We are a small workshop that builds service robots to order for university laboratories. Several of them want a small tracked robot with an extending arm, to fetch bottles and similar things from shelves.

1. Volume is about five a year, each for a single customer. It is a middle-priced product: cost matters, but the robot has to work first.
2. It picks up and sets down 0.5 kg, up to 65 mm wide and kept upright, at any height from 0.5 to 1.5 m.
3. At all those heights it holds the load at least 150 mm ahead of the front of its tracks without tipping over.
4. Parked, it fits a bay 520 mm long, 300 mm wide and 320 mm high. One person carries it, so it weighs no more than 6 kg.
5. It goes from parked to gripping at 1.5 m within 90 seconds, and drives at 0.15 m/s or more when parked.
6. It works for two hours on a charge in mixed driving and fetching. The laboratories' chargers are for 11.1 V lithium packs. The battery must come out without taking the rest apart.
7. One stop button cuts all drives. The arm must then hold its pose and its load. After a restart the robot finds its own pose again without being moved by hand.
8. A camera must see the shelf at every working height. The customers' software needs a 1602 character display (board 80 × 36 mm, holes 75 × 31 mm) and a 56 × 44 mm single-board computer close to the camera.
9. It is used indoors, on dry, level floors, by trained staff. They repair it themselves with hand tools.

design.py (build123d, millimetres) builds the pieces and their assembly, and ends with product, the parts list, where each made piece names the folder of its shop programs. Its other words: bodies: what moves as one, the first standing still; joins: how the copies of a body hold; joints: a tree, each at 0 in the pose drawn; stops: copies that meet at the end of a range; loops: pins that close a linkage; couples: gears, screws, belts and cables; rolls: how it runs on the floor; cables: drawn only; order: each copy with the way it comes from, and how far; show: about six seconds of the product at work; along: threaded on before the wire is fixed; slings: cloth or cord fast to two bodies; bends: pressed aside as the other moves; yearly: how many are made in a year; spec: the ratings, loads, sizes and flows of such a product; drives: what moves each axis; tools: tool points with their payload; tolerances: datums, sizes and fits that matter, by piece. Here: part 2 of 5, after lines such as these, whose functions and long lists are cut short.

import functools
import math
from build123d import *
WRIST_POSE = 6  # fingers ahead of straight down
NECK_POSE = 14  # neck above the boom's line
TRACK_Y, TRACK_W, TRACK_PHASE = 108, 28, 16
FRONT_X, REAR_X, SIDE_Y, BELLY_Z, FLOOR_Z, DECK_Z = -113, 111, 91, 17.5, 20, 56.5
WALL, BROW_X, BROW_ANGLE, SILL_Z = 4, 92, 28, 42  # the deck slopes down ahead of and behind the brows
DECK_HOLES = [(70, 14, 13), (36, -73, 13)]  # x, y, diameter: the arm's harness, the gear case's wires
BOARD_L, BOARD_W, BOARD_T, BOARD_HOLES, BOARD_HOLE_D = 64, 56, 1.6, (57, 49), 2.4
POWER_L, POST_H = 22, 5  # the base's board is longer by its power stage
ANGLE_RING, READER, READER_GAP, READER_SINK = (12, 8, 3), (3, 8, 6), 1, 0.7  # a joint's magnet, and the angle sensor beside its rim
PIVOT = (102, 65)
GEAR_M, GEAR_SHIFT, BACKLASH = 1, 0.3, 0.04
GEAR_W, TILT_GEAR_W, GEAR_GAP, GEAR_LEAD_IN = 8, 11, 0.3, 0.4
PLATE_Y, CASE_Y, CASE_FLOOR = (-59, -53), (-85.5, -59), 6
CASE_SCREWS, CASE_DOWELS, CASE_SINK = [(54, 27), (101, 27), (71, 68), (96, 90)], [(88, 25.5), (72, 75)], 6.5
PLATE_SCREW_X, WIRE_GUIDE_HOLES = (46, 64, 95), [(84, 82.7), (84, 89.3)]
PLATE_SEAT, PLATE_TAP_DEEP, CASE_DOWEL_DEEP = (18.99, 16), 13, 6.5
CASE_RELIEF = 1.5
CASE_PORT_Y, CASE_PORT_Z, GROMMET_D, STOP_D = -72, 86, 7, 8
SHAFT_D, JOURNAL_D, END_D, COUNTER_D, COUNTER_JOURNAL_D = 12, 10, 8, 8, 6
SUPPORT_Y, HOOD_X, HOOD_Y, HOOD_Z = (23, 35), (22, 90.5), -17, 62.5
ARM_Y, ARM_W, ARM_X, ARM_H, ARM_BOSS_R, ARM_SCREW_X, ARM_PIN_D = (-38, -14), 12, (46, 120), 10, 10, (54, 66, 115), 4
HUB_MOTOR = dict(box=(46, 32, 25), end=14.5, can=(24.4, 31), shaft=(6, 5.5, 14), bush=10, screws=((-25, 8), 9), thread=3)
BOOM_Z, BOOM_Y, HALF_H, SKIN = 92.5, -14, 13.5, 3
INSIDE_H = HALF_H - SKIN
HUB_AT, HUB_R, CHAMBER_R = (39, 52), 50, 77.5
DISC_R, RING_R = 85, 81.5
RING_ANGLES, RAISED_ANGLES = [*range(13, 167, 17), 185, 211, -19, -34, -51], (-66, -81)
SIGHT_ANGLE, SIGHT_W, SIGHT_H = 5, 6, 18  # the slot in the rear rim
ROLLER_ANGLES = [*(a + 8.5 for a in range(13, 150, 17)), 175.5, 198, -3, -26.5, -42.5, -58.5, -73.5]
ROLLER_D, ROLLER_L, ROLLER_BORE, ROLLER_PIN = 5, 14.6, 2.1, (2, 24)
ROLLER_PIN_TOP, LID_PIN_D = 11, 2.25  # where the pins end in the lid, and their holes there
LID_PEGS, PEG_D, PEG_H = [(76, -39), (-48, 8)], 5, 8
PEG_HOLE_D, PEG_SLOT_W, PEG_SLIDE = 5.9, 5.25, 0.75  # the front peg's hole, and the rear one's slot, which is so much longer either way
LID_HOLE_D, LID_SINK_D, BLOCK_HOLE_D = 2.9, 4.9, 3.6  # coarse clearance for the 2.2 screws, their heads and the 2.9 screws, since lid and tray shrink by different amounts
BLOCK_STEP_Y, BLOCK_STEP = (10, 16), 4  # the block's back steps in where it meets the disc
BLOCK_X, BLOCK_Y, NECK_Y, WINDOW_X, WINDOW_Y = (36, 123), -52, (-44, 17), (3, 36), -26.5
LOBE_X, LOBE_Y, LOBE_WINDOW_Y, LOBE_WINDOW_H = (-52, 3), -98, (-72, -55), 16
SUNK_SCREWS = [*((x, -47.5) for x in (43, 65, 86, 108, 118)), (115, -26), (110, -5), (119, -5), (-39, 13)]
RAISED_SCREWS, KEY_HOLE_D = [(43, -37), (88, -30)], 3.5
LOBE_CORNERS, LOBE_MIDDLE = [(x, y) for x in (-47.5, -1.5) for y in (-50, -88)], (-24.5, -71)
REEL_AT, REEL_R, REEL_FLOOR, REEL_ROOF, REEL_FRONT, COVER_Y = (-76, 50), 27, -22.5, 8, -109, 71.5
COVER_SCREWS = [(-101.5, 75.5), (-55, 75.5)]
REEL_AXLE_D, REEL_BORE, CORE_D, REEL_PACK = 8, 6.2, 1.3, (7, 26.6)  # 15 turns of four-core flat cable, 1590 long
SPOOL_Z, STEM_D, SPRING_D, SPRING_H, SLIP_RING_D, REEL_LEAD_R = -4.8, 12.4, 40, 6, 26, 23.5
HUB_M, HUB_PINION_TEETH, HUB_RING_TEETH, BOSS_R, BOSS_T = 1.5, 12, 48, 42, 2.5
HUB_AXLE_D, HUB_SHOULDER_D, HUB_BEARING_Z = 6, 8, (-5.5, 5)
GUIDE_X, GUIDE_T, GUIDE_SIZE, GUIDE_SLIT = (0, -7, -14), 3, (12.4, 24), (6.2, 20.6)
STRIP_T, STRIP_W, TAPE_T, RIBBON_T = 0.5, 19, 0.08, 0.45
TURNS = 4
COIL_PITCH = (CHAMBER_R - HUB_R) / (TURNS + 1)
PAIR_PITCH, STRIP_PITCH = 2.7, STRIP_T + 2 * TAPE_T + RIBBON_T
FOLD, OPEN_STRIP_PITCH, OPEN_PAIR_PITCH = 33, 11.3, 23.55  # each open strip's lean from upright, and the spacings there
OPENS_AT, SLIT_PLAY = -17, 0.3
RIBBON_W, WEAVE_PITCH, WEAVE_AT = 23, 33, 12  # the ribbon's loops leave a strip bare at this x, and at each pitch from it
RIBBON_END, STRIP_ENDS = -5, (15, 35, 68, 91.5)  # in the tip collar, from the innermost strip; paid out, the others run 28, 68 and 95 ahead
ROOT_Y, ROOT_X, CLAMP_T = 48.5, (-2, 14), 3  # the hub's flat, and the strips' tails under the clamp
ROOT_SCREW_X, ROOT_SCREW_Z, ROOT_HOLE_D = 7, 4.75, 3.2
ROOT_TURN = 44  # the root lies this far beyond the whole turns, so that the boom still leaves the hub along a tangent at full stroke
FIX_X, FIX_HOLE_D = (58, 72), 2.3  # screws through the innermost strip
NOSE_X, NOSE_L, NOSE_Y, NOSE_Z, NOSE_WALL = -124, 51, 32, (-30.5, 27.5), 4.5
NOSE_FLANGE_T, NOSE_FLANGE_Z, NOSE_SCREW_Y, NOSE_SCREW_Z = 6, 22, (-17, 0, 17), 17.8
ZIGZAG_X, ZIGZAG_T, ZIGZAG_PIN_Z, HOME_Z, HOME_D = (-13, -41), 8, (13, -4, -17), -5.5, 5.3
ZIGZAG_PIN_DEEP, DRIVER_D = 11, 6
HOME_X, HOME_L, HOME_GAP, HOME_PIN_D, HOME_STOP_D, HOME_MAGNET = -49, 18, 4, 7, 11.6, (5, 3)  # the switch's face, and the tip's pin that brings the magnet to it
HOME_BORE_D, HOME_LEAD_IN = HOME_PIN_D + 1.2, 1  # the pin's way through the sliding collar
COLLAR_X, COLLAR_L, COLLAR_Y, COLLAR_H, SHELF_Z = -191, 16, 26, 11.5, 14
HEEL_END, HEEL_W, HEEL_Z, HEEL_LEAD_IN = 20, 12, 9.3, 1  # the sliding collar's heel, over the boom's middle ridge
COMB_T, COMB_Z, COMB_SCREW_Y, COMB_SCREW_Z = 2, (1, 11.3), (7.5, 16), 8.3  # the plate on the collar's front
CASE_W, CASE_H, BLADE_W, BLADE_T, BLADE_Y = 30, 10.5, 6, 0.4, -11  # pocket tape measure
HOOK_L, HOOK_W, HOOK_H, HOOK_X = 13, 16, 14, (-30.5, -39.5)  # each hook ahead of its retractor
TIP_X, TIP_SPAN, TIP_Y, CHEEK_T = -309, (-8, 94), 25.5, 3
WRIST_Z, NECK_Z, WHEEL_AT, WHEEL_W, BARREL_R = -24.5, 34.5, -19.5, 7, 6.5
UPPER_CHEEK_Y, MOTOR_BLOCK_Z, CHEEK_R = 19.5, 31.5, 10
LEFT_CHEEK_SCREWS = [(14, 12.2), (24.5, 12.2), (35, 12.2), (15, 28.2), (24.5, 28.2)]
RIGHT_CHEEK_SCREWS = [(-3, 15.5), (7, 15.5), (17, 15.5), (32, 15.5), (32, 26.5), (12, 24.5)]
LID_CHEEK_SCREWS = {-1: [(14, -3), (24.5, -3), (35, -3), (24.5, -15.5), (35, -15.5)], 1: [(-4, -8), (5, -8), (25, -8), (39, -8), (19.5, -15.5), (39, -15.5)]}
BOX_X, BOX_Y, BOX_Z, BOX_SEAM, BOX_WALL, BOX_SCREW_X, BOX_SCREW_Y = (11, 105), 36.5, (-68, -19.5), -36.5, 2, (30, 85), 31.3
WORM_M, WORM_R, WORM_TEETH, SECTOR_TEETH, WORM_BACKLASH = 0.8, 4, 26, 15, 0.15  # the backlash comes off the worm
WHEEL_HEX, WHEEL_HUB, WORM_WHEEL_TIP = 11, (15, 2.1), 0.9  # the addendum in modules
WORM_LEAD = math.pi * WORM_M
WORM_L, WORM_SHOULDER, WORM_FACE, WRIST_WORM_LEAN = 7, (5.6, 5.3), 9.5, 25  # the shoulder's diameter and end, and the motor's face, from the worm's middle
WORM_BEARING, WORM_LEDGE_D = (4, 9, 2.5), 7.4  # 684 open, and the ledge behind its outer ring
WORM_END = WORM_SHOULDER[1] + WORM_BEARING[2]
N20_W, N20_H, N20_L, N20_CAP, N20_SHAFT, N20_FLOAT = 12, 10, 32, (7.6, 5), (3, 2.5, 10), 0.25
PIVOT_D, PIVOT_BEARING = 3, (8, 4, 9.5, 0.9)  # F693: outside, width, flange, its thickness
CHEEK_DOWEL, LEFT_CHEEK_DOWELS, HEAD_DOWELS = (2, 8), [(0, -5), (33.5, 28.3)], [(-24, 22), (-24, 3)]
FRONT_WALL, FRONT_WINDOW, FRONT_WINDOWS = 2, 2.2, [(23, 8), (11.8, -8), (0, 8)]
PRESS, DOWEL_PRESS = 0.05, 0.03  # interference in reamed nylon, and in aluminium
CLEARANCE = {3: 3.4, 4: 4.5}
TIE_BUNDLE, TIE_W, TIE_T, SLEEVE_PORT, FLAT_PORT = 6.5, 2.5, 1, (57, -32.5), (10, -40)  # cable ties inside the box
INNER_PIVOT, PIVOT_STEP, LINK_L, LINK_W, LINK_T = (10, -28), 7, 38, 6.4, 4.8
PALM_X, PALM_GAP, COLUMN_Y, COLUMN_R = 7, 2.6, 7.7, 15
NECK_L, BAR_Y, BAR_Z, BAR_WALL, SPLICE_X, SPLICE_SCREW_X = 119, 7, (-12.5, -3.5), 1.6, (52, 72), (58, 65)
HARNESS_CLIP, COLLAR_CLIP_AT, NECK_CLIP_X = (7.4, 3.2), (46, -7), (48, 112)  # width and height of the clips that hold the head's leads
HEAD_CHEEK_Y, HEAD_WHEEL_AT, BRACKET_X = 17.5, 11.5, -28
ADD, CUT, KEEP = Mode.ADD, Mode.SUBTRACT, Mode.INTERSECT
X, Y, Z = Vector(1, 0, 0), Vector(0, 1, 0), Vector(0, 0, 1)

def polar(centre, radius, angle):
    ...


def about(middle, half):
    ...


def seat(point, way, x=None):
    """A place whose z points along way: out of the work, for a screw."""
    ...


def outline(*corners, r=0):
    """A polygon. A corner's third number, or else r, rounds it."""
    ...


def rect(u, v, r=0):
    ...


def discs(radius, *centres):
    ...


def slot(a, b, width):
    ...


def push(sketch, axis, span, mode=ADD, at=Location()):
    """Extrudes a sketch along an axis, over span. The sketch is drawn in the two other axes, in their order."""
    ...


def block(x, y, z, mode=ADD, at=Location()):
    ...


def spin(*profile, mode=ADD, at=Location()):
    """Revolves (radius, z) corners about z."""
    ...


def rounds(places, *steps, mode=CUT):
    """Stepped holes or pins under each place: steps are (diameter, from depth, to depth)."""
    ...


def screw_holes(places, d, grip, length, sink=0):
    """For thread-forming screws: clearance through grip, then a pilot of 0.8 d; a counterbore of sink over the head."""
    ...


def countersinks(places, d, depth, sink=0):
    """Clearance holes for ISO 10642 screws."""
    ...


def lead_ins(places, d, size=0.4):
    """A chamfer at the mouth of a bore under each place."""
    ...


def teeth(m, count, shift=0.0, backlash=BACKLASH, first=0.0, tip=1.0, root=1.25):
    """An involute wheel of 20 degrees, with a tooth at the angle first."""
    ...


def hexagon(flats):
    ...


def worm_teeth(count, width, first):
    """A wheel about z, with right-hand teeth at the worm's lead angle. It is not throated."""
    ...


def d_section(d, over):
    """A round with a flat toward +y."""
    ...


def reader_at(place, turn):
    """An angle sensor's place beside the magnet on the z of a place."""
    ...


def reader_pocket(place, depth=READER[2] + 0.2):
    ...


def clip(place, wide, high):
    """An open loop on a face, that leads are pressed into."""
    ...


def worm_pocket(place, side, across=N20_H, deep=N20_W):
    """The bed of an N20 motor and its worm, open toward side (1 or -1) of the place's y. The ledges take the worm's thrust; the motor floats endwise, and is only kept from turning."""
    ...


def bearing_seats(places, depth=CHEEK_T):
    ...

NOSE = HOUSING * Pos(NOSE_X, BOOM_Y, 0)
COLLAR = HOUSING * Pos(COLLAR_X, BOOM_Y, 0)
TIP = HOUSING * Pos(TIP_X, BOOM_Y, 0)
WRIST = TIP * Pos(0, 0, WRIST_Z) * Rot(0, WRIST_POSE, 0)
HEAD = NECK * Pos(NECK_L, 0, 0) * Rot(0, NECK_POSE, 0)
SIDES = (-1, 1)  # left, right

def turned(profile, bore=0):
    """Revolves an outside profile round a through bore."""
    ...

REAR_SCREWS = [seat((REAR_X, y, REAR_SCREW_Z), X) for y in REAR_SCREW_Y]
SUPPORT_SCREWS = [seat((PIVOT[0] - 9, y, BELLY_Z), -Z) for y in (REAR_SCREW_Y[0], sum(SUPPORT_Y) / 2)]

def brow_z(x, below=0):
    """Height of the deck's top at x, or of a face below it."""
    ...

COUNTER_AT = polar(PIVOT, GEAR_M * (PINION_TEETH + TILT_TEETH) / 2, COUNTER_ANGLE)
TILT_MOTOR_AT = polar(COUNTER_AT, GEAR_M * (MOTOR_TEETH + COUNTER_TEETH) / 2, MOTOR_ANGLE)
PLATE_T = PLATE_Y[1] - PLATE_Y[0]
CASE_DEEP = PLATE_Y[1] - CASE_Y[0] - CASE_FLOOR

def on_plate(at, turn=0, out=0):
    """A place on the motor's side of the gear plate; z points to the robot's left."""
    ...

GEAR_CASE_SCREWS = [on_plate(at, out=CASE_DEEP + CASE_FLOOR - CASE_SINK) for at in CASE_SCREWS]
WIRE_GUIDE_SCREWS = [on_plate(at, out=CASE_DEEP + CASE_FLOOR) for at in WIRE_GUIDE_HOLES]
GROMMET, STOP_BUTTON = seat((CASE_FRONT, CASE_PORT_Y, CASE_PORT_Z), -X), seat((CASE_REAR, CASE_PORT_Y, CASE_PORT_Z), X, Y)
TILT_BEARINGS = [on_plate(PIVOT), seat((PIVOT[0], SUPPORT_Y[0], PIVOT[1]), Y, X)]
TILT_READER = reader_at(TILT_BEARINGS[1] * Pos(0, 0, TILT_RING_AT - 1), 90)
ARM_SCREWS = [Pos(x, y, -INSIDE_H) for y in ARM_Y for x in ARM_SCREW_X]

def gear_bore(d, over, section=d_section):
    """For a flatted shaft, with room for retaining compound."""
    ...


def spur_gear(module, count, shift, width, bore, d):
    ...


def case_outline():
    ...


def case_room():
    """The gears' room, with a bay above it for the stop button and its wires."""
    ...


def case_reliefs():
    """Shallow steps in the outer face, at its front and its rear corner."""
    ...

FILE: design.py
def make_gear_case():
    with BuildPart() as case:
        push(case_outline(), "y", CASE_Y)
        push(case_room(), "y", (CASE_Y[0] + CASE_FLOOR, CASE_Y[1]), CUT)
        for relief in case_reliefs():
            push(relief, "y", (CASE_Y[0], CASE_Y[0] + CASE_RELIEF), CUT)
        rounds([on_plate(PIVOT, out=CASE_DEEP)], (END_D + 2, 0, -CASE_FLOOR))
        rounds([on_plate(COUNTER_AT, out=CASE_DEEP)], (COUNTER_JOURNAL_D + 2, 0, -CASE_FLOOR))
        rounds(GEAR_CASE_SCREWS, (6, -CASE_SINK, 0), (3.4, 0, CASE_DEEP))
        rounds([on_plate(at, out=PLATE_T) for at in CASE_DOWELS], (3.02, 0, -CASE_DOWEL_DEEP))
        rounds(WIRE_GUIDE_SCREWS, (2.5, 0, CASE_FLOOR))
        rounds([GROMMET], (GROMMET_D, 0, 6))
        rounds([STOP_BUTTON], (STOP_D, 0, 6))
    return case.part


def make_wire_guide():
    """Keeps the stop button's wires off the tilt wheel"""
    (x, low), (_, high) = WIRE_GUIDE_HOLES
    with BuildPart() as guide:
        push(rect(about(x, 3.5), (low - 2.7, high + 2.7), 1), "y", (CASE_Y[0] + CASE_FLOOR, CASE_PORT_Y + 3.5))
        push(slot((CASE_PORT_Y - 1, CASE_PORT_Z), (CASE_PORT_Y + 5, CASE_PORT_Z), 3), "x", about(x, 4), CUT)
        screw_holes(WIRE_GUIDE_SCREWS, 2.2, CASE_FLOOR, 13)
    return guide.part


def make_tilt_support():
    """The black support on the body's floor: right bearing post, cross beam, and hood over the tilt motor."""
    y, rear = (PLATE_Y[1] + 0.3, SUPPORT_Y[1]), REAR_X - WALL
    with BuildPart() as support:
        push(outline((HOOD_X[1] - 2, FLOOR_Z), (rear, FLOOR_Z), (rear, SILL_Z + 0.2), (REAR_X, SILL_Z + 0.2), (REAR_X, brow_z(REAR_X)), (PIVOT[0] - 2, 53), (HOOD_X[1], 53), (HOOD_X[1] - 2, DECK_Z)), "y", y)
        push(outline((HOOD_X[0], 54), (HOOD_X[1] - 1, 54), (HOOD_X[1] - 1, HOOD_Z, 2), (HOOD_X[0], HOOD_Z, 3)), "y", (y[0], HOOD_Y))
        block((HOOD_X[0] + 3, HOOD_X[1] - 3.5), (y[0], HOOD_Y - 2.5), (FLOOR_Z, HOOD_Z - 2.4), CUT)
        push(discs(16.2, (HOOD_Y - 19.5, TILT_MOTOR_AT[1])) + rect((y[0], HOOD_Y - 19.5), (50, TILT_MOTOR_AT[1] + 16.2)), "x", (HOOD_X[0], HOOD_X[0] + 3), CUT)
        push(discs(12.5, PIVOT) + outline((HOOD_X[1] - 2, 50), (REAR_X, brow_z(REAR_X)), (PIVOT[0] + 12.2, PIVOT[1] - 2), (PIVOT[0] - 12.4, PIVOT[1] + 1)), "y", SUPPORT_Y)
        rounds([TILT_BEARINGS[1]], (19 - PRESS, 0, -5), (17.2, 0, SUPPORT_Y[0] - SUPPORT_Y[1]))  # 6800 bearing
        reader_pocket(TILT_READER, READER[2] + 1)
        block((0, 22), about(0, 1.5), (READER[2] - 3.5, READER[2] + 1), CUT, TILT_READER)  # the sensor's lead goes down here
        lead_ins([TILT_BEARINGS[1] * Rot(180, 0, 0)], 19)
        for arm_y in ARM_Y:
            push(discs(ARM_X[1] - PIVOT[0] + 1.5, PIVOT) & rect((PIVOT[0], 130), (45.5, 70)), "y", about(arm_y, ARM_W / 2 + 1), CUT)  # the arms' tails swing here
        for span in ((-49, -34), (-24, -7), (3, 20)):
            block((HOOD_X[1] - 2, rear - 4), span, (FLOOR_Z + 4, 42), CUT)
        screw_holes(REAR_SCREWS, 2.9, WALL, 13)
        screw_holes(SUPPORT_SCREWS, 2.9, FLOOR_Z - BELLY_Z, 13)
    return support.part


# ================================================================ boom
EXIT_Y = HUB_AT[1] - (CHAMBER_R - COIL_PITCH / 2)  # where the closed stack leaves the coil
COIL_START = HUB_R + COIL_PITCH / 2
COIL_RADII = [COIL_START + COIL_PITCH * (1 + 2 * k) / 4 for k in range(2 * TURNS)]  # of each half turn
STRIPS = [(pair, side) for pair in (1, -1) for side in (1, -1)]  # from the innermost, which is the right one


def root_radius(k):
    """Of the k-th strip's first quarter turn: no tighter than the hub, which strains it by 0.5 percent."""
    return ROOT_Y + (k + 0.5) * STRIP_T + COIL_PITCH / 4


def coil_band(offset, half, root=None, end=OPENS_AT):
    """A band of the closed stack, offset outward from its middle: half circles from the first quarter turn on, then the straight run.
    With the radius root it begins as a bare strip, by its flat tail on the hub."""
    def edge(o):
        (x, y), path = HUB_AT, []
        if root:
            centre, r = (root - COIL_RADII[0] - offset, COIL_PITCH / 4), root + o - offset
            bare = Edge.make_line((ROOT_X[1], centre[1] - r), polar(centre, r, -90)), Edge.make_three_point_arc(*[polar(centre, r, a) for a in (-90, -135, -180)])
            path += [Pos(x, y) * ROOT * run for run in bare]
        centre, r = (x + ROOT_CENTRE[0], y + ROOT_CENTRE[1]), COIL_RADII[0] + ROOT_CENTRE[0] + o
        path.append(Edge.make_three_point_arc(*[polar(centre, r, a - 180) for a in (ROOT_TURN, ROOT_TURN / 2, 0)]))
        for k, radius in enumerate(COIL_RADII):
            centre = x, y + (-1) ** k * COIL_PITCH / 4
            path.append(Edge.make_three_point_arc(*[polar(centre, radius + o, -90 - 180 * k - a) for a in (0 if k else 90, 135, 180)]))
        return path + [Edge.make_line((x, EXIT_Y - o), (end, EXIT_Y - o))]
    inner, outer = edge(offset - half), edge(offset + half)
    return Face(Wire([*inner, *outer, Edge.make_line(inner[0] @ 0, outer[0] @ 0), Edge.make_line(inner[-1] @ 1, outer[-1] @ 1)]))


def strip_point(pair, side, opened, along, across):
    """A point (y, z) of a strip's section, about the boom's middle."""
    lean = math.radians(FOLD * opened)
    y = (pair * OPEN_PAIR_PITCH + side * OPEN_STRIP_PITCH) / 2 if opened else (pair * PAIR_PITCH + side * STRIP_PITCH) / 2
    return y + side * (along * math.sin(lean) + across * math.cos(lean)), along * math.cos(lean) - across * math.sin(lean)


def strip_section(pair, side, opened, grow=0):
    return [strip_point(pair, side, opened, i * (STRIP_W / 2 + grow), j * (STRIP_T / 2 + grow)) for i, j in ((-1, 1), (1, 1), (1, -1), (-1, -1))]


def pair_section(pair, opened, play=0):
    """The outside of a pair in its ribbon: a V when open."""
    high, thick = (size / 2 + TAPE_T + RIBBON_T + play for size in (STRIP_W, STRIP_T))
    inner = thick if opened else STRIP_PITCH / 2 - 0.03
    crotch = (thick * math.cos(math.radians(FOLD)) - OPEN_STRIP_PITCH / 2) / math.sin(math.radians(FOLD)) if opened else 1 - STRIP_W / 2
    arm = lambda side: [strip_point(pair, side, opened, *p) for p in ((-high, thick), (high, thick), (high, -inner))]
    return [*arm(1), strip_point(pair, 1, opened, crotch, -thick if opened else -STRIP_PITCH / 2), *arm(-1)[::-1]]


def opening(closed, opened, end):
    """The run from the last straight slit, through the nose, into the tip collar."""
    ring = lambda x, y, points: Wire.make_polygon([(x, y + u, v) for u, v in points])
    return Solid.make_loft([ring(OPENS_AT, EXIT_Y, closed), ring(NOSE_X, BOOM_Y, opened), ring(TIP_X + end, BOOM_Y, opened)], ruled=True)


def zigzag_slit():
    return outline(*pair_section(1, True, SLIT_PLAY)) + outline(*pair_section(-1, True, SLIT_PLAY))


def stack_offset(pair, side=0):
    return -(pair * PAIR_PITCH + side * STRIP_PITCH) / 2


ROOT_CENTRE = root_radius(0) - COIL_RADII[0] - stack_offset(*STRIPS[0]), COIL_PITCH / 4  # of the innermost strip's first quarter turn
ROOT = Pos(*ROOT_CENTRE) * Rot(0, 0, ROOT_TURN) * Pos(*ROOT_CENTRE).inverse()  # on the hub; the flat faces its -y
ROOT_CLAMP = ROOT * seat((0, -ROOT_Y - len(STRIPS) * STRIP_T, 0), -Y, X)
CLAMP_SCREWS = [Pos(ROOT_SCREW_X, side * ROOT_SCREW_Z, CLAMP_T) for side in SIDES]
ROOT_INSERTS = [ROOT * seat((ROOT_SCREW_X, -ROOT_Y, side * ROOT_SCREW_Z), -Y) for side in SIDES]
FIX_SCREWS = [seat((x, *strip_point(1, 1, True, 0, 2.8)), (0, *polar((0, 0), 1, -FOLD))) for x in FIX_X]


def fixing_holes():
    rounds([Pos(TIP_X, BOOM_Y, 0) * screw for screw in FIX_SCREWS], (FIX_HOLE_D, 0, 5))


def wound_strip(k):
    """The k-th strip from its tail to where the stack opens."""
    push(coil_band(stack_offset(*STRIPS[k]), STRIP_T / 2, root_radius(k)), "z", about(0, STRIP_W / 2))
    rounds([Pos(*HUB_AT, 0) * insert for insert in ROOT_INSERTS], (ROOT_HOLE_D, 0.1, -len(STRIPS) * STRIP_T - 0.1))


def strip(k):
    """A flat strip of spring steel, as it lies wound and opened."""
    pair, side = STRIPS[k]
    with BuildPart() as steel:
        wound_strip(k)
        add(opening(strip_section(pair, side, False), strip_section(pair, side, True), STRIP_ENDS[k]))
        if k == 0:
            fixing_holes()
    return steel.part


def make_first_strip():
    return strip(0)


def make_second_strip():
    return strip(1)


def make_third_strip():
    return strip(2)


def make_fourth_strip():
    return strip(3)


def weave_gaps(pair, side, face):
    """Where the loops leave one face of a strip bare on the straight run; face is 1 outside the pair's V and -1 inside it."""
    skin = lambda opened: [strip_point(pair, side, opened, along, face * across) for along, across in ((2 - STRIP_W / 2, 0), (STRIP_W / 2 - 0.5, 0), (STRIP_W / 2 - 0.5, 1), (2 - STRIP_W / 2, 1))]
    half, lean, start = (WEAVE_PITCH - RIBBON_W) / 2, face * WEAVE_PITCH / 8, WEAVE_AT - (side * face > 0) * WEAVE_PITCH / 2
    gap = outline((-half - lean, -STRIP_W / 2), (half - lean, -STRIP_W / 2), (half + lean, STRIP_W / 2), (lean - half, STRIP_W / 2)).face()
    places = [x for k in range(10) if TIP_X + RIBBON_END + RIBBON_W / 2 < (x := start - k * WEAVE_PITCH) < (HUB_AT[0] if face > 0 else NOSE_X - RIBBON_W / 2)]
    with BuildPart() as gaps:
        add(opening(skin(False), skin(True), RIBBON_END))
        push(outline(*skin(False)), "x", (OPENS_AT, HUB_AT[0]), at=Pos(0, EXIT_Y, 0))
        push(Sketch([Pos(x, 0) * gap for x in places]), "y", about(BOOM_Y, 2 * OPEN_PAIR_PITCH), KEEP)
    return gaps.part


def coil_gaps(pair, side):
    count = round(math.pi * (HUB_R + CHAMBER_R) / WEAVE_PITCH)
    half = 180 / count * (1 - RIBBON_W / WEAVE_PITCH)
    wedge = outline(polar((0, 0), 40, -half), polar((0, 0), DISC_R, -half), polar((0, 0), DISC_R, half), polar((0, 0), 40, half)).face()
    wedges = Sketch([Pos(*HUB_AT) * Rot(0, 0, (k + 0.5 + side / 4) * 360 / count) * wedge for k in range(count)])
    return wedges & coil_band(stack_offset(pair, side) - side * STRIP_T, STRIP_T, end=HUB_AT[0] - 1)


def ribbon(pair):
    """The webbing that is woven in figures of eight round a pair of strips, which slide in its loops."""
    wall = TAPE_T + RIBBON_T
    with BuildPart() as weave:
        push(coil_band(stack_offset(pair), (STRIP_PITCH + STRIP_T) / 2 + wall), "z", about(0, STRIP_W / 2 + wall))
        add(opening(pair_section(pair, False), pair_section(pair, True), RIBBON_END))
        for side in SIDES:
            push(coil_band(stack_offset(pair, side), STRIP_T / 2 + TAPE_T), "z", about(0, STRIP_W / 2 + TAPE_T), CUT)
            add(opening(strip_section(pair, side, False, TAPE_T), strip_section(pair, side, True, TAPE_T), RIBBON_END - 1), mode=CUT)
        for side in SIDES:
            push(coil_gaps(pair, side), "z", about(0, STRIP_W / 2 - 0.5), CUT)
            for face in SIDES:
                add(weave_gaps(pair, side, face), mode=CUT)
        if pair == 1:
            fixing_holes()
    return weave.part


def make_inner_ribbon():
    return ribbon(1)


def make_outer_ribbon():
    return ribbon(-1)


# ================================================================ reel housing
LID_SCREWS = [Pos(*at, 6) for at in [polar(HUB_AT, RING_R, a) for a in RING_ANGLES] + SUNK_SCREWS + [LOBE_MIDDLE]]
BLOCK_SCREWS = [Pos(*at, HALF_H) for at in [polar(HUB_AT, RING_R, a) for a in RAISED_ANGLES] + RAISED_SCREWS]
LOBE_SCREWS = [Pos(*at, HALF_H) for at in LOBE_CORNERS]
ROLLERS = [polar(HUB_AT, CHAMBER_R + 0.2 + ROLLER_D / 2, a) for a in ROLLER_ANGLES]
GUIDES = [seat((x + GUIDE_T / 2, EXIT_Y, 0), -X, Y) for x in GUIDE_X]
NOSE_SCREWS = [seat((-NOSE_WALL, y, side * NOSE_SCREW_Z), -X) for side in SIDES for y in NOSE_SCREW_Y]
HUB_MOTOR_AT = Pos(HUB_AT[0] + HUB_M * (HUB_RING_TEETH - HUB_PINION_TEETH) / 2, HUB_AT[1], -INSIDE_H)
HUB_MOTOR_SCREWS = [HUB_MOTOR_AT * Pos(x, side * HUB_MOTOR["screws"][1], BOSS_T) for x in HUB_MOTOR["screws"][0] for side in SIDES]

HUB_AXLE_SCREWS = [seat((*HUB_AT, -INSIDE_H), -Z), Pos(*HUB_AT, HALF_H)]
REEL_COVER_SCREWS = [seat((*at, REEL_FLOOR), -Z) for at in COVER_SCREWS]
REEL_DECK = REEL_FLOOR + SKIN
SPRING_PEGS = [Pos(0, side * 14, 0) for side in SIDES]  # key the spring's drum to the tray
ROLLER_ROOM = ROLLER_L / 2 + 0.2
LID_PINS, LID_PIN_DEEP = [seat((*at, ROLLER_ROOM), -Z) for at in ROLLERS], ROLLER_PIN_TOP + 0.3 - ROLLER_ROOM
TRAY_CLIPS = [seat((x, DECK_HOLES[0][1], -HALF_H), -Z, X) for x in (78, -10)]


def reel_lobe():
    return rect((REEL_FRONT, HUB_AT[0] - DISC_R + 4), (NECK_Y[1] + 1, 80), 7) + discs(REEL_R + 6.5, REEL_AT) - rect((-130, REEL_FRONT), (0, 90))


def cover_plan(grow=0):
    return rect((REEL_FRONT - 1, -49 + grow), (COVER_Y - grow, 90))


@functools.cache
def housing_plan():
    body = outline((NOSE_X, NECK_Y[0]), (LOBE_X[0], NECK_Y[0], 2), (LOBE_X[0], LOBE_Y + 5, 5), (sum(LOBE_X) / 2, LOBE_Y - 2, 60), (LOBE_X[1], LOBE_Y + 5, 5), (LOBE_X[1], WINDOW_Y + 2),
                   (BLOCK_X[0], WINDOW_Y + 2), (BLOCK_X[0], BLOCK_Y, 2), (BLOCK_X[1], BLOCK_Y, 3), (BLOCK_X[1], BLOCK_STEP_Y[0], 3),
                   (BLOCK_X[1] - BLOCK_STEP, BLOCK_STEP_Y[1], 3), (BLOCK_X[1] - BLOCK_STEP, HUB_AT[1]), (REEL_AT[0], HUB_AT[1]), (REEL_FRONT, 40), (REEL_FRONT, NECK_Y[1], 3), (NOSE_X, NECK_Y[1]))
    return body + discs(DISC_R, HUB_AT) + reel_lobe() - rect(WINDOW_X, (LOBE_Y, WINDOW_Y))


def housing_half(up):
    """What the lid (up = 1) and the tray share: skin and walls, the coil's chamber, the boom's way, the nose flange."""
    inside = (0, up * INSIDE_H)
    push(housing_plan(), "z", (0, up * HALF_H))
    push(discs(CHAMBER_R + 0.7, HUB_AT), "z", inside, CUT)
    push(discs(ROLLER_D / 2 + 0.4, *ROLLERS), "z", (0, up * ROLLER_ROOM), CUT)
    push(outline((WINDOW_X[1], WINDOW_Y - 1), (WINDOW_X[0], WINDOW_Y - 1), (OPENS_AT, WINDOW_Y - 1), (OPENS_AT - 6, NECK_Y[0] + 4), (NOSE_X, NECK_Y[0] + 4), (NOSE_X, NECK_Y[1] - 4),
                 (OPENS_AT - 40, -3), (OPENS_AT, EXIT_Y + 4.5), (WINDOW_X[1], EXIT_Y + 4.5)), "z", inside, CUT)
    push(rect((LOBE_X[0] + 8, LOBE_X[1] - 8), (LOBE_Y + 8, NECK_Y[0]), 6) - discs(4, LOBE_MIDDLE), "z", inside, CUT)  # the left lobe is hollow, and open at its back
    block((LOBE_X[1] - 9, LOBE_X[1]), LOBE_WINDOW_Y, (0, up * LOBE_WINDOW_H / 2), CUT)
    block((CHAMBER_R, DISC_R + 1), about(0, SIGHT_W / 2), (0, up * SIGHT_H / 2), CUT, Pos(*HUB_AT, 0) * Rot(0, 0, SIGHT_ANGLE))
    for guide in GUIDES:
        block(about(0, GUIDE_SIZE[0] / 2 + 0.15), about(0, GUIDE_SIZE[1] / 2 + 0.1), (-0.15, GUIDE_T + 0.15), CUT, guide)
    block((NOSE_X, NOSE_X + NOSE_FLANGE_T), about(BOOM_Y, 26), (up * HALF_H, up * NOSE_FLANGE_Z))
    for y in NOSE_SCREW_Y:
        push(outline((NOSE_X, up * HALF_H), (NOSE_X + 17, up * HALF_H), (NOSE_X + 9, up * NOSE_FLANGE_Z), (NOSE_X, up * NOSE_FLANGE_Z)), "y", about(BOOM_Y + y, 4))
    screw_holes([Pos(NOSE_X, BOOM_Y, 0) * screw for screw in NOSE_SCREWS], 2.9, NOSE_WALL, 13)


def reel_room():
    push(discs(REEL_R + 0.6, REEL_AT) + cover_plan(0.2) + rect((REEL_FRONT, REEL_AT[0]), (40, COVER_Y)), "z", (REEL_DECK, REEL_ROOF), CUT)
    block((REEL_FRONT - 1, REEL_AT[0]), (REEL_AT[1] - REEL_R - 2, REEL_AT[1] - REEL_R + 5), (-9, REEL_ROOF), CUT)  # the flat cable leaves here
    rounds([Pos(*REEL_AT, HALF_H)], (REEL_AXLE_D + 0.2, 0, HALF_H - REEL_FLOOR))


def make_housing_lid():
    """The slit guides enter first, by their lead-ins; then the tray's pegs lead it on, by a loose hole and a slot that points at that hole; then the rollers' pins, which locate it, enter by theirs."""
    rear, front = (seat((*at, 0), -Z, Vector(LID_PEGS[0]) - Vector(LID_PEGS[1])) for at in LID_PEGS)
    with BuildPart() as lid:
        housing_half(1)
        reel_room()
        rounds(LID_PINS, (LID_PIN_D, 0, LID_PIN_DEEP))
        lead_ins(LID_PINS, ROLLER_PIN[0] + 0.5, 0.5)
        rounds([front], (PEG_HOLE_D, 0, PEG_H + 0.5))
        lead_ins([front], PEG_HOLE_D, 0.8)
        push(slot((-PEG_SLIDE, 0), (PEG_SLIDE, 0), PEG_SLOT_W), "z", (-PEG_H - 0.5, 0), CUT, rear)
        extrude(rear * slot((-PEG_SLIDE, 0), (PEG_SLIDE, 0), PEG_SLOT_W + 1.6), amount=0.8, dir=Z, taper=45, mode=CUT)
        for x in GUIDE_X:
            half = GUIDE_T / 2 + 0.15
            push(outline((x - half - 0.8, INSIDE_H), (x + half + 0.8, INSIDE_H), (x + half, INSIDE_H + 0.8), (x - half, INSIDE_H + 0.8)), "y", about(EXIT_Y, GUIDE_SIZE[0] / 2 + 0.15), CUT)
            push(outline((x - half - 0.8, 0), (x + half + 0.8, 0), (x + half, 0.8), (x - half, 0.8)), "y", about(EXIT_Y, GUIDE_SIZE[0] / 2 + 0.15), CUT)
        push(discs(HUB_SHOULDER_D / 2, HUB_AT), "z", (HUB_BEARING_Z[1] + 5, INSIDE_H))
        countersinks(HUB_AXLE_SCREWS[1:], 3, SKIN + 1)
        rounds(LID_SCREWS, (LID_SINK_D, -HALF_H, 0), (LID_HOLE_D, 0, 6))
        rounds(LOBE_SCREWS, (LID_HOLE_D, 0, HALF_H))
        rounds(BLOCK_SCREWS, (BLOCK_HOLE_D, 0, HALF_H))
        rounds([Pos(ARM_SCREW_X[-1], y, HALF_H) for y in ARM_Y], (KEY_HOLE_D, 0, HALF_H))  # a key reaches the rear arm screws through these
        rounds([Pos(*COVER_SCREWS[0], HALF_H)], (2, 0, HALF_H - REEL_ROOF))
    return lid.part


def make_housing_tray():
    (length, width, _), end, (can, can_length) = HUB_MOTOR["box"], HUB_MOTOR["end"], HUB_MOTOR["can"]
    with BuildPart() as tray:
        housing_half(-1)
        push(reel_lobe() - discs(DISC_R + 0.5, HUB_AT), "z", (REEL_FLOOR, -HALF_H))
        reel_room()
        push(discs(BOSS_R, HUB_AT), "z", (-INSIDE_H, BOSS_T - INSIDE_H))  # carries the hub's axle and motor
        push(rect((end - length - 3, end + 3), about(0, width / 2 + 3), 5), "z", (-SKIN - 10, -SKIN), at=HUB_MOTOR_AT)  # cradle round the gearbox
        push(rect((end - length - 0.3, end + 0.3), about(0, width / 2 + 0.3), 3), "z", (-20, 0), CUT, HUB_MOTOR_AT)
        push(slot((0, -12.5), (0, -30), can + 0.8), "x", (end - length - can_length - 1, end - length), CUT, HUB_MOTOR_AT)
        block((end - length - can_length - 9, end - length - can_length), about(0, 8), (-SKIN - 1, -1.8), CUT, HUB_MOTOR_AT)
        rounds([HUB_MOTOR_AT], (HUB_MOTOR["bush"] + 1, 0, -BOSS_T))
        rounds(HUB_MOTOR_SCREWS, (3.4, 0, BOSS_T))
        countersinks(HUB_AXLE_SCREWS[:1], 3, BOSS_T)
        countersinks(ARM_SCREWS, 4, SKIN, sink=INSIDE_H)
        push(rect((-108, -62), (-33, 0), 4), "z", (-HALF_H, -INSIDE_H), CUT)  # window under the opening boom
        screw_holes(LID_SCREWS, 2.2, 6, 13)
        screw_holes(LOBE_SCREWS, 2.2, HALF_H, 19)
        screw_holes(BLOCK_SCREWS, 2.9, HALF_H, 22)
        push(outline((PIVOT[0] + 3, -HALF_H), (PIVOT[0] + 13, -HALF_H), (PIVOT[0] + 13, 8 - HALF_H)), "y", (TRACK_Y - TRACK_W / 2 - 1, HUB_AT[1] + DISC_R), CUT)  # clears the track when upright
        rounds(REEL_COVER_SCREWS, (2.5, 0, SKIN))
        rounds([Pos(*REEL_AT, REEL_DECK) * peg for peg in SPRING_PEGS], (CLEARANCE[3], 0, SKIN))
        push(rect(about(REEL_AT[0] + REEL_LEAD_R, 3), about(REEL_AT[1], 7), 1), "z", (REEL_FLOOR, REEL_DECK), CUT)  # passes the plugs of slip ring and sensor
        rounds([Pos(*at, -ROLLER_ROOM) for at in ROLLERS], (ROLLER_PIN[0] - PRESS, 0, HALF_H - ROLLER_ROOM))
        for at in LID_PEGS:
            spin((0, 0), (PEG_D / 2, 0), (PEG_D / 2, PEG_H - 2), (PEG_D / 2 - 1, PEG_H), (0, PEG_H), at=Pos(*at, 0))
        for place in TRAY_CLIPS:
            clip(place, 10.5, 5)
    return tray.part


def make_reel_cover():
    with BuildPart() as cover:
        push((reel_lobe() & cover_plan()) - discs(REEL_R + 0.6, REEL_AT), "z", (REEL_DECK, REEL_ROOF))
        screw_holes(REEL_COVER_SCREWS, 2.2, SKIN, 9.5)
    return cover.part


def make_hub():
    """Its rim climbs by one layer of the coil in a turn. The strips' tails lie on a flat under the step, and run on to the rim without a kink."""
    rise, ring = COIL_PITCH / 4, (-5.5, 4.5)
    r, ease, step = HUB_R + rise - 0.05, ROOT_Y + rise, ROOT_X[1] + 0.3
    bed = (discs(ease, (ease - r, rise)) & rect((-70, ease - r), (-70, rise))) + rect((ease - r, step), (-ROOT_Y, rise))
    rim = ((discs(r + ROOT_CENTRE[0], ROOT_CENTRE) & rect((-70, 0), (-70, rise))) + (discs(r, (0, rise)) & rect((-70, 0), (rise, 70)))
           + (discs(r + 2 * rise, (0, -rise)) & rect((0, 70), (-70, 70))))
    with BuildPart() as hub:
        push(rim - ROOT * rect((-70, step), (-70, rise)) + ROOT * bed, "z", about(0, INSIDE_H - 0.5))
        spin((0, -11), (BOSS_R + 0.4, -11), (BOSS_R + 0.4, -7.5), (BOSS_R - 2, -7.5), (BOSS_R - 2, ring[0]), (0, ring[0]), mode=CUT)
        push(teeth(HUB_M, HUB_RING_TEETH, GEAR_SHIFT, -0.3, tip=1.25, root=0.85) - discs(10, (0, 0)), "z", ring, CUT)  # internal teeth
        push(discs(8, *[polar((0, 0), 22, 60 * k + 30) for k in range(6)]), "z", (ring[1], INSIDE_H), CUT)
        rounds([Location()], (11.5, -INSIDE_H, INSIDE_H), *[(13 - PRESS, -z, -z - 5) for z in HUB_BEARING_Z])  # 686 bearings
        lead_ins([seat((0, 0, HUB_BEARING_Z[0]), -Z), Pos(0, 0, HUB_BEARING_Z[1] + 5)], 13)
        rounds(ROOT_INSERTS, (4, 0, 6))  # M3 heat-set inserts
    return hub.part


def clamp_outline():
    return rect(ROOT_X, about(0, STRIP_W / 2), 1)


def make_root_clamp():
    """Two screws pass through it and all four tails, and draw them on to the hub's flat."""
    with BuildPart() as clamp:
        push(clamp_outline(), "z", (0, CLAMP_T))
        countersinks(CLAMP_SCREWS, 3, CLAMP_T)
    return clamp.part


def make_hub_pinion():
    return spur_gear(HUB_M, HUB_PINION_TEETH, GEAR_SHIFT, GEAR_W, gear_bore(*HUB_MOTOR["shaft"][:2]), HUB_MOTOR["shaft"][0])


def hub_axle_profile():
    foot, r, top = BOSS_T - INSIDE_H, HUB_AXLE_D / 2, HUB_BEARING_Z[1] + 5
    return [(HUB_SHOULDER_D / 2, foot), (HUB_SHOULDER_D / 2, HUB_BEARING_Z[0]), (r, HUB_BEARING_Z[0]), (r, top - 0.3), (r - 0.3, top)]


def make_hub_axle():
    with BuildPart() as axle:
        turned(hub_axle_profile(), 3)  # M3 at both ends
    return axle.part


def bush(outside, bore, length):
    with BuildPart() as part:
        push(discs(outside / 2, (0, 0)) - discs(bore / 2, (0, 0)), "z", (0, length))
    return part.part


def make_roller():
    return bush(ROLLER_D, ROLLER_BORE, ROLLER_L)


def make_reel_axle():
    return bush(REEL_AXLE_D, REEL_BORE, HALF_H - REEL_FLOOR)


def slit_guide_outline():
    return rect(about(0, GUIDE_SIZE[0] / 2), about(0, GUIDE_SIZE[1] / 2), 0.5) - rect(about(0, GUIDE_SLIT[0] / 2), about(0, GUIDE_SLIT[1] / 2), 0.3)


def make_slit_guide():
    with BuildPart() as guide:
        push(slit_guide_outline(), "z", (0, GUIDE_T))
    return guide.part


def make_spool():
    """Its stem carries the slip ring's rotor and the spring's arbor, and its lower flange the magnet."""
    bore, top, gap = REEL_AXLE_D / 2 + 0.25, REEL_ROOF - 0.4, 2 * CORE_D + 0.1
    with BuildPart() as spool:
        spin((bore, REEL_DECK + 0.3), (STEM_D / 2, REEL_DECK + 0.3), (STEM_D / 2, SPOOL_Z), (SPRING_D / 2, SPOOL_Z), (SPRING_D / 2, SPOOL_Z - 2), (REEL_R - 4, SPOOL_Z - 2), (REEL_R, SPOOL_Z), (REEL_R, -gap), (REEL_PACK[0], -gap),
             (REEL_PACK[0], gap), (REEL_R - 0.6, gap), (REEL_R - 0.6, gap + 1.2), (REEL_PACK[0], gap + 2), (REEL_PACK[0], top), (bore, top))
        rounds([Pos(REEL_PACK[0] + 1.6, 0, 0)], (3, 0, -SPOOL_Z))  # the cable's inner end goes down to the slip ring
    return spool.part


# ================================================================ nose, sliding collar, retractors
NOSE_IN_Y, NOSE_IN_Z = NOSE_Y - NOSE_WALL, (NOSE_Z[0] + NOSE_WALL, NOSE_Z[1] - 2.5)
ZIGZAG_PINS = [seat((0, side * NOSE_Y, z), side * Y) for side in SIDES for z in ZIGZAG_PIN_Z]
COMB = seat((-COLLAR_L / 2, 0, 0), -X, -Y)
COMB_HOLES = [(side * y, COMB_SCREW_Z) for side in SIDES for y in COMB_SCREW_Y]
COMB_SCREWS = [COMB * Pos(*at, COMB_T) for at in COMB_HOLES]
TAPE_CASES = [NOSE * Pos(CASE_W / 2 - NOSE_L, 11, NOSE_Z[1]), COLLAR * Pos(1, 8, SHELF_Z)]
TAPE_HOOKS = [TAPE_CASES[0] * Pos(HOOK_X[0], BLADE_Y, SHELF_Z + CASE_H - NOSE_Z[1]), TAPE_CASES[1] * Pos(HOOK_X[1], BLADE_Y, COLLAR_H - SHELF_Z)]


def make_nose():
    with BuildPart() as nose:
        push(rect(about(0, NOSE_Y), NOSE_Z, 0.8), "x", (-NOSE_L, 0))
        block((-NOSE_L, -NOSE_WALL), about(0, NOSE_IN_Y), NOSE_IN_Z, CUT)
        push(zigzag_slit() + discs(HOME_D / 2, (0, HOME_Z)), "x", (-NOSE_WALL, 0), CUT)
        rounds(NOSE_SCREWS, (3.2, 0, NOSE_WALL))
        rounds([Pos(x, 0, 0) * pin for x in ZIGZAG_X for pin in ZIGZAG_PINS], (2.3, 0, NOSE_WALL))
    return nose.part


def zigzag_outline():
    return rect(about(0, NOSE_IN_Y - 0.1), (NOSE_IN_Z[0] + 0.1, NOSE_IN_Z[1] - 0.1), 1) - zigzag_slit() - discs(HOME_D / 2, (0, HOME_Z))


def make_zigzag_guide():
    """The nose's screws and their driver pass through it, so the nose comes off with its guides pinned in."""
    with BuildPart() as guide:
        push(zigzag_outline(), "x", about(0, ZIGZAG_T / 2))
        rounds(NOSE_SCREWS, (DRIVER_D, 0, 2 * ZIGZAG_T))
        rounds(ZIGZAG_PINS, (2 - PRESS, 0, ZIGZAG_PIN_DEEP))
    return guide.part


def make_sliding_collar():
    """Its heel rests on the boom when the rear tape pulls, so that it cannot cock and jam."""
    with BuildPart() as collar:
        push(rect(about(0, COLLAR_Y), (-COLLAR_H - 2, SHELF_Z), 1.5), "x", about(0, COLLAR_L / 2))
        push(rect(about(1, CASE_W / 2 - 2), about(8, CASE_W / 2 - 1), 5), "z", (COLLAR_H, SHELF_Z))
        push(outline((0, HEEL_Z), (HEEL_END - HEEL_LEAD_IN, HEEL_Z), (HEEL_END, HEEL_Z + HEEL_LEAD_IN), (HEEL_END, SHELF_Z), (0, SHELF_Z)), "y", about(0, HEEL_W / 2))
        push(zigzag_slit(), "x", about(0, COLLAR_L / 2), CUT)
        rounds([seat((COLLAR_L / 2, 0, HOME_Z), X)], (HOME_BORE_D, 0, COLLAR_L))  # the tip's homing pin passes here
        lead_ins([seat((-COLLAR_L / 2, 0, HOME_Z), -X)], HOME_BORE_D, HOME_LEAD_IN)
        screw_holes(COMB_SCREWS, 2.2, COMB_T, 6.5)
    return collar.part


def comb_outline():
    """Two teeth that lie in the boom's grooves."""
    return (rect(about(0, COLLAR_Y), COMB_Z, 0.5) - zigzag_slit() - discs(1.25, *COMB_HOLES)).faces().sort_by(SortBy.AREA)[-1]


def make_collar_comb():
    """The wear plate by which the sliding collar rides on the boom."""
    with BuildPart() as comb:
        push(comb_outline(), "z", (0, COMB_T))
    return comb.part


def make_tape_hook():
    with BuildPart() as hook:
        push(outline((-4, 0), (HOOK_W - 4, 0), (3, HOOK_H), (-4, HOOK_H)), "x", about(0, HOOK_L / 2))
        block(about(0, HOOK_L), about(0, 0.45), (4.5, HOOK_H), CUT)
    return hook.part


# ================================================================ tip
WORM_GAP = WORM_R + WORM_M * WORM_TEETH / 2
WHEEL_ROOM = WORM_M * (WORM_TEETH / 2 + 1) + 0.5
# A worm's place: z runs from its motor to its journal, x points at its wheel.
NECK_WORM = seat((0, WHEEL_AT, NECK_Z - WORM_GAP), -X, Z)
WRIST_WORM = Pos(0, WHEEL_AT, WRIST_Z) * Rot(0, -WRIST_WORM_LEAN, 0) * seat((WORM_GAP, 0, 0), Z, -X)
HEAD_WORM = seat((-WORM_GAP, HEAD_WHEEL_AT, 0), -Z, X)
GRIP_WORM = seat((0, 0, INNER_PIVOT[1]), -Z, Y)
WORMS = [TIP * WRIST_WORM, WRIST * GRIP_WORM, TIP * NECK_WORM, HEAD * HEAD_WORM]
N20_TURNS = (90, 0, 90, 90)  # how each motor lies in its bed
KEEPERS = [WORMS[0], WORMS[2] * Rot(0, 0, 180), WORMS[3] * Rot(0, 0, 180)]


def on_side(points, y):
    return [seat((x, y, z), Y if y > 0 else -Y) for x, z in points]


LEFT_SCREWS, RIGHT_SCREWS = on_side(LEFT_CHEEK_SCREWS, -TIP_Y - CHEEK_T + 1), on_side(RIGHT_CHEEK_SCREWS, UPPER_CHEEK_Y + CHEEK_T - 1)
LID_SIDE_SCREWS = [place for side in SIDES for place in on_side(LID_CHEEK_SCREWS[side], side * (TIP_Y + CHEEK_T - 1))]
BOX_SCREWS = [Pos(x, side * BOX_SCREW_Y, BOX_Z[1]) for x in BOX_SCREW_X for side in SIDES]
TIP_BOARD = Pos(BOX_X[1] - BOX_WALL - 0.7 - BOARD_L / 2, 0, BOX_Z[0] + BOX_WALL + POST_H)
# A pivot bearing's place lies on its cheek's inner face; z points at the barrel.
WRIST_BEARINGS = [seat((0, side * TIP_Y, WRIST_Z), -side * Y) for side in SIDES]
NECK_BEARINGS = [seat((0, -TIP_Y, NECK_Z), Y), seat((0, UPPER_CHEEK_Y, NECK_Z), -Y)]
HEAD_BEARINGS = [seat((0, side * HEAD_CHEEK_Y, 0), -side * Y) for side in SIDES]
BEARING_LIP = PIVOT_BEARING[3]
RING_AT = BEARING_LIP + 0.4
WRIST_READER, NECK_READER, HEAD_READER = (reader_at(seat(bearing.position, way, toward), 0) for bearing, way, toward in
                                          ((WRIST_BEARINGS[1], -Y, Z), (NECK_BEARINGS[1], -Y, -Z), (HEAD_BEARINGS[0], Y, -X)))
# The meshes are set within the play of the cheeks' screws, and kept so by dowels.
LEFT_DOWELS, RIGHT_HEAD_DOWELS = on_side(LEFT_CHEEK_DOWELS, -TIP_Y - CHEEK_T), on_side(HEAD_DOWELS, HEAD_CHEEK_Y + CHEEK_T)
HOME_END = NOSE_X + HOME_X - HOME_GAP - TIP_X
COLLAR_CLIP = seat((*COLLAR_CLIP_AT, COLLAR_H), Z, X)


def worm_wheel_at(y, toward):
    """A worm wheel's place on its barrel: a gap toward the worm, the hub toward the cheek."""
    return seat((0, y, 0), -Y, X) * Rot(0, 0, toward + 180 / WORM_TEETH) * Rot(180 * (y > 0), 0, 0) * Pos(0, 0, -WHEEL_W / 2)


WRIST_WHEEL, NECK_WHEEL = worm_wheel_at(WHEEL_AT, WRIST_WORM_LEAN + WRIST_POSE), worm_wheel_at(WHEEL_AT, -90 - NECK_POSE)
HEAD_WHEEL = Pos(NECK_L, 0, 0) * worm_wheel_at(HEAD_WHEEL_AT, 180 - NECK_POSE)
SLEEVE_TIE = seat((SLEEVE_PORT[0], BOX_WALL - BOX_Y + 1.2, SLEEVE_PORT[1]), Y, -X)
FLAT_TIE = seat((BOX_X[1] - BOX_WALL - 1, FLAT_PORT[0], FLAT_PORT[1] + CORE_D), -X, -Y)


def wheel_seat(place):
    """The hexagon, on a barrel's end, that carries a worm wheel."""
    end = TIP_Y + WHEEL_AT + WHEEL_W / 2 - BEARING_LIP - 0.4
    push(discs(BARREL_R, (0, 0)), "z", (-1, end), at=place)
    push(discs(BARREL_R + 1, (0, 0)) - hexagon(WHEEL_HEX - 0.2), "z", (0, end), CUT, place)


def make_worm_wheel():
    with BuildPart() as wheel:
        add(Pos(0, 0, WHEEL_W / 2) * worm_teeth(WORM_TEETH, WHEEL_W, 0))
        push(discs(WHEEL_HUB[0] / 2, (0, 0)), "z", (WHEEL_W, WHEEL_W + WHEEL_HUB[1]))
        push(hexagon(WHEEL_HEX), "z", (0, WHEEL_W + WHEEL_HUB[1]), CUT)
        lead_ins([Rot(180, 0, 0)], WHEEL_HEX, GEAR_LEAD_IN)
    return wheel.part


def worm_profile():
    tip, end, shoulder, journal = WORM_R + WORM_M, WORM_L / 2, WORM_SHOULDER[0] / 2, WORM_BEARING[0] / 2 - 0.012
    half = [(tip, end), (shoulder, end), (shoulder, WORM_SHOULDER[1]), (journal, WORM_SHOULDER[1]), (journal, WORM_END - 0.15), (journal - 0.15, WORM_END)]
    return [(r, -z) for r, z in half[::-1]] + half


def worm_bore():
    return d_section(N20_SHAFT[0] + 0.05, N20_SHAFT[1] + 0.05)


def make_worm():
    """Module 0.8, one start, right hand; greased. It runs in its own two bearings; the motor's flatted shaft gives it torque only."""
    tip, root = WORM_R + WORM_M, WORM_R - 1.2 * WORM_M
    half = lambda r: WORM_LEAD / 4 + WORM_BACKLASH / 2 + (r - WORM_R) * math.tan(math.radians(20))
    section = Face(Wire.make_polygon([(r, 0, side * half(r)) for r, side in ((root, -1), (tip + 0.1, -1), (tip + 0.1, 1), (root, 1))]))
    groove = Solid.sweep(section, Edge.make_helix(WORM_LEAD, WORM_LEAD, WORM_R), is_frenet=True)
    with BuildPart() as worm:
        turned(worm_profile())
        for k in range(-3, 2):
            add(Pos(0, 0, (k + 0.5) * WORM_LEAD) * groove, mode=CUT)
        push(worm_bore(), "z", about(0, WORM_END), CUT)
    return worm.part


def make_worm_keeper():
    """Lies between a worm's two bearings and the cheek, and shuts their seats"""
    half, back = WORM_BEARING[1] / 2 - 0.05, TIP_Y + WHEEL_AT
    with BuildPart() as keeper:
        push(rect(about(0, half), (2.5, back)) - discs(WORM_BEARING[1] / 2, (0, 0)), "z", about(0, WORM_END - 0.05))
        push(discs(WORM_R + WORM_M + 0.4, (0, 0)) + rect(about(0, half), (0, WHEEL_W / 2 + 0.3)) + rect(about(0, 2), (0, back)), "z", about(0, WORM_SHOULDER[1]), CUT)
    return keeper.part

def make_tip_collar():
    """Rides on the end of the boom, and holds the wrist and neck motors. The pin at its back stops the sliding collar, and carries the homing magnet through it."""
    back, nose = -WORM_FACE - N20_L - 2, -CHEEK_R
    with BuildPart() as collar:
        push(outline((-TIP_Y, -COLLAR_H), (TIP_Y, -COLLAR_H), (TIP_Y, COLLAR_H, 1), (-TIP_Y, COLLAR_H)), "x", TIP_SPAN)
        push(outline((TIP_SPAN[0], COLLAR_H), (-back, COLLAR_H), (-back, MOTOR_BLOCK_Z), (8, MOTOR_BLOCK_Z), (8, NECK_Z - 8), (nose, NECK_Z - 8), (nose, COLLAR_H + 2))
             - discs(WHEEL_ROOM, (0, NECK_Z)), "y", (-TIP_Y, WHEEL_AT + 8))
        push(rect((TIP_SPAN[0] + 1, 36), (COLLAR_H, MOTOR_BLOCK_Z)) - rect((-20, 8), (NECK_Z - 8, 50)), "y", (UPPER_CHEEK_Y - 8, UPPER_CHEEK_Y))
        block((-1, READER[0] + 0.3), about(0, READER[1] / 2 + 0.3), (0, 9), CUT, NECK_READER)
        block(about(0, N20_H / 2 + 1.8), (-N20_W / 2 - 2, N20_W / 2), (back, WORM_END + 2), at=WRIST_WORM)
        for side in SIDES:
            block((16, LID_CHEEK_SCREWS[side][-1][0] + 4), (side * (TIP_Y - 9), side * TIP_Y), (-19, -COLLAR_H))
        push(discs(WHEEL_ROOM, (0, WRIST_Z)), "y", (-TIP_Y, 0), CUT)
        push(slot((0, WRIST_Z), (-20, WRIST_Z), 2 * COLUMN_R + 1), "y", about(0, COLUMN_Y + 0.5), CUT)
        push(zigzag_slit(), "x", (TIP_SPAN[0] + FRONT_WALL, TIP_SPAN[1]), CUT)
        push(zigzag_slit(), "x", (TIP_SPAN[0], TIP_SPAN[0] + 0.5), CUT)
        for y, z in FRONT_WINDOWS:
            block((TIP_SPAN[0], TIP_SPAN[0] + FRONT_WALL), about(y, FRONT_WINDOW / 2), about(z, FRONT_WINDOW / 2), CUT)
        for side in SIDES:
            y = side * OPEN_PAIR_PITCH / 2
            push(outline((y - 7, 9), (y, -1.8), (y + 7, 9), r=0.6), "x", (TIP_SPAN[0], 48), CUT)
        push(outline((-5.5, -7), (5.5, -7), (0, 1.6), r=0.6), "x", (TIP_SPAN[0], TIP_SPAN[1] - 6), CUT)
        stop, pin = COLLAR_X - COLLAR_L / 2 - TIP_X, HOME_PIN_D / 2
        spin((0, TIP_SPAN[1]), (HOME_STOP_D / 2, TIP_SPAN[1]), (HOME_STOP_D / 2, stop), (pin, stop), (pin, HOME_END - 2), (pin - 0.3, HOME_END), (0, HOME_END), at=seat((0, 0, HOME_Z), X))
        rounds([seat((HOME_END, 0, HOME_Z), X)], (HOME_MAGNET[0] + 0.1, 0, HOME_MAGNET[1]))
        clip(COLLAR_CLIP, *HARNESS_CLIP)
        worm_pocket(NECK_WORM, -1)
        worm_pocket(WRIST_WORM, 1)
        screw_holes(LEFT_SCREWS + RIGHT_SCREWS + LID_SIDE_SCREWS, 2.2, CHEEK_T - 1, 6.5)
        screw_holes(FIX_SCREWS, 2.2, 3.9, 9.5, sink=12)
        rounds(LEFT_DOWELS, (CHEEK_DOWEL[0] - PRESS, 0, CHEEK_DOWEL[1] + 0.5))
    return collar.part


def make_left_cheek():
    with BuildPart() as cheek:
        push(slot((0, WRIST_Z), (0, NECK_Z), 2 * CHEEK_R) + outline((0, 1), (WORM_FACE + N20_L + 2, 1), (WORM_FACE + N20_L + 2, MOTOR_BLOCK_Z, 6), (0, MOTOR_BLOCK_Z)), "y", (-TIP_Y - CHEEK_T, -TIP_Y))
        bearing_seats([WRIST_BEARINGS[0], NECK_BEARINGS[0]])
        screw_holes(LEFT_SCREWS, 2.2, CHEEK_T, 6.5, sink=1)
        rounds(LEFT_DOWELS, (CHEEK_DOWEL[0] + 0.02, 0, CHEEK_T))
    return cheek.part


def make_right_cheek():
    with BuildPart() as cheek:
        push(discs(8, (0, NECK_Z)) + outline((-8, COLLAR_H + 0.2), (36, COLLAR_H + 0.2), (36, MOTOR_BLOCK_Z, 4), (12, MOTOR_BLOCK_Z, 4), (6, NECK_Z + 5), (-8, NECK_Z)), "y", (UPPER_CHEEK_Y, UPPER_CHEEK_Y + CHEEK_T))
        bearing_seats(NECK_BEARINGS[1:])
        reader_pocket(NECK_READER)
        screw_holes(RIGHT_SCREWS, 2.2, CHEEK_T, 6.5, sink=1)
    return cheek.part


def box_walls(z, floor):
    push(rect(BOX_X, about(0, BOX_Y), 1.5), "z", z)
    push(rect((BOX_X[0] + BOX_WALL, BOX_X[1] - BOX_WALL), about(0, BOX_Y - BOX_WALL), 0.5), "z", floor, CUT)
    block((BOX_X[1] - BOX_WALL, BOX_X[1]), about(0, 22), (-48, -25), CUT)  # cable port


def tie_room(grow=0):
    return slot((0, 0), (0, TIE_BUNDLE), TIE_BUNDLE + 2 * grow)
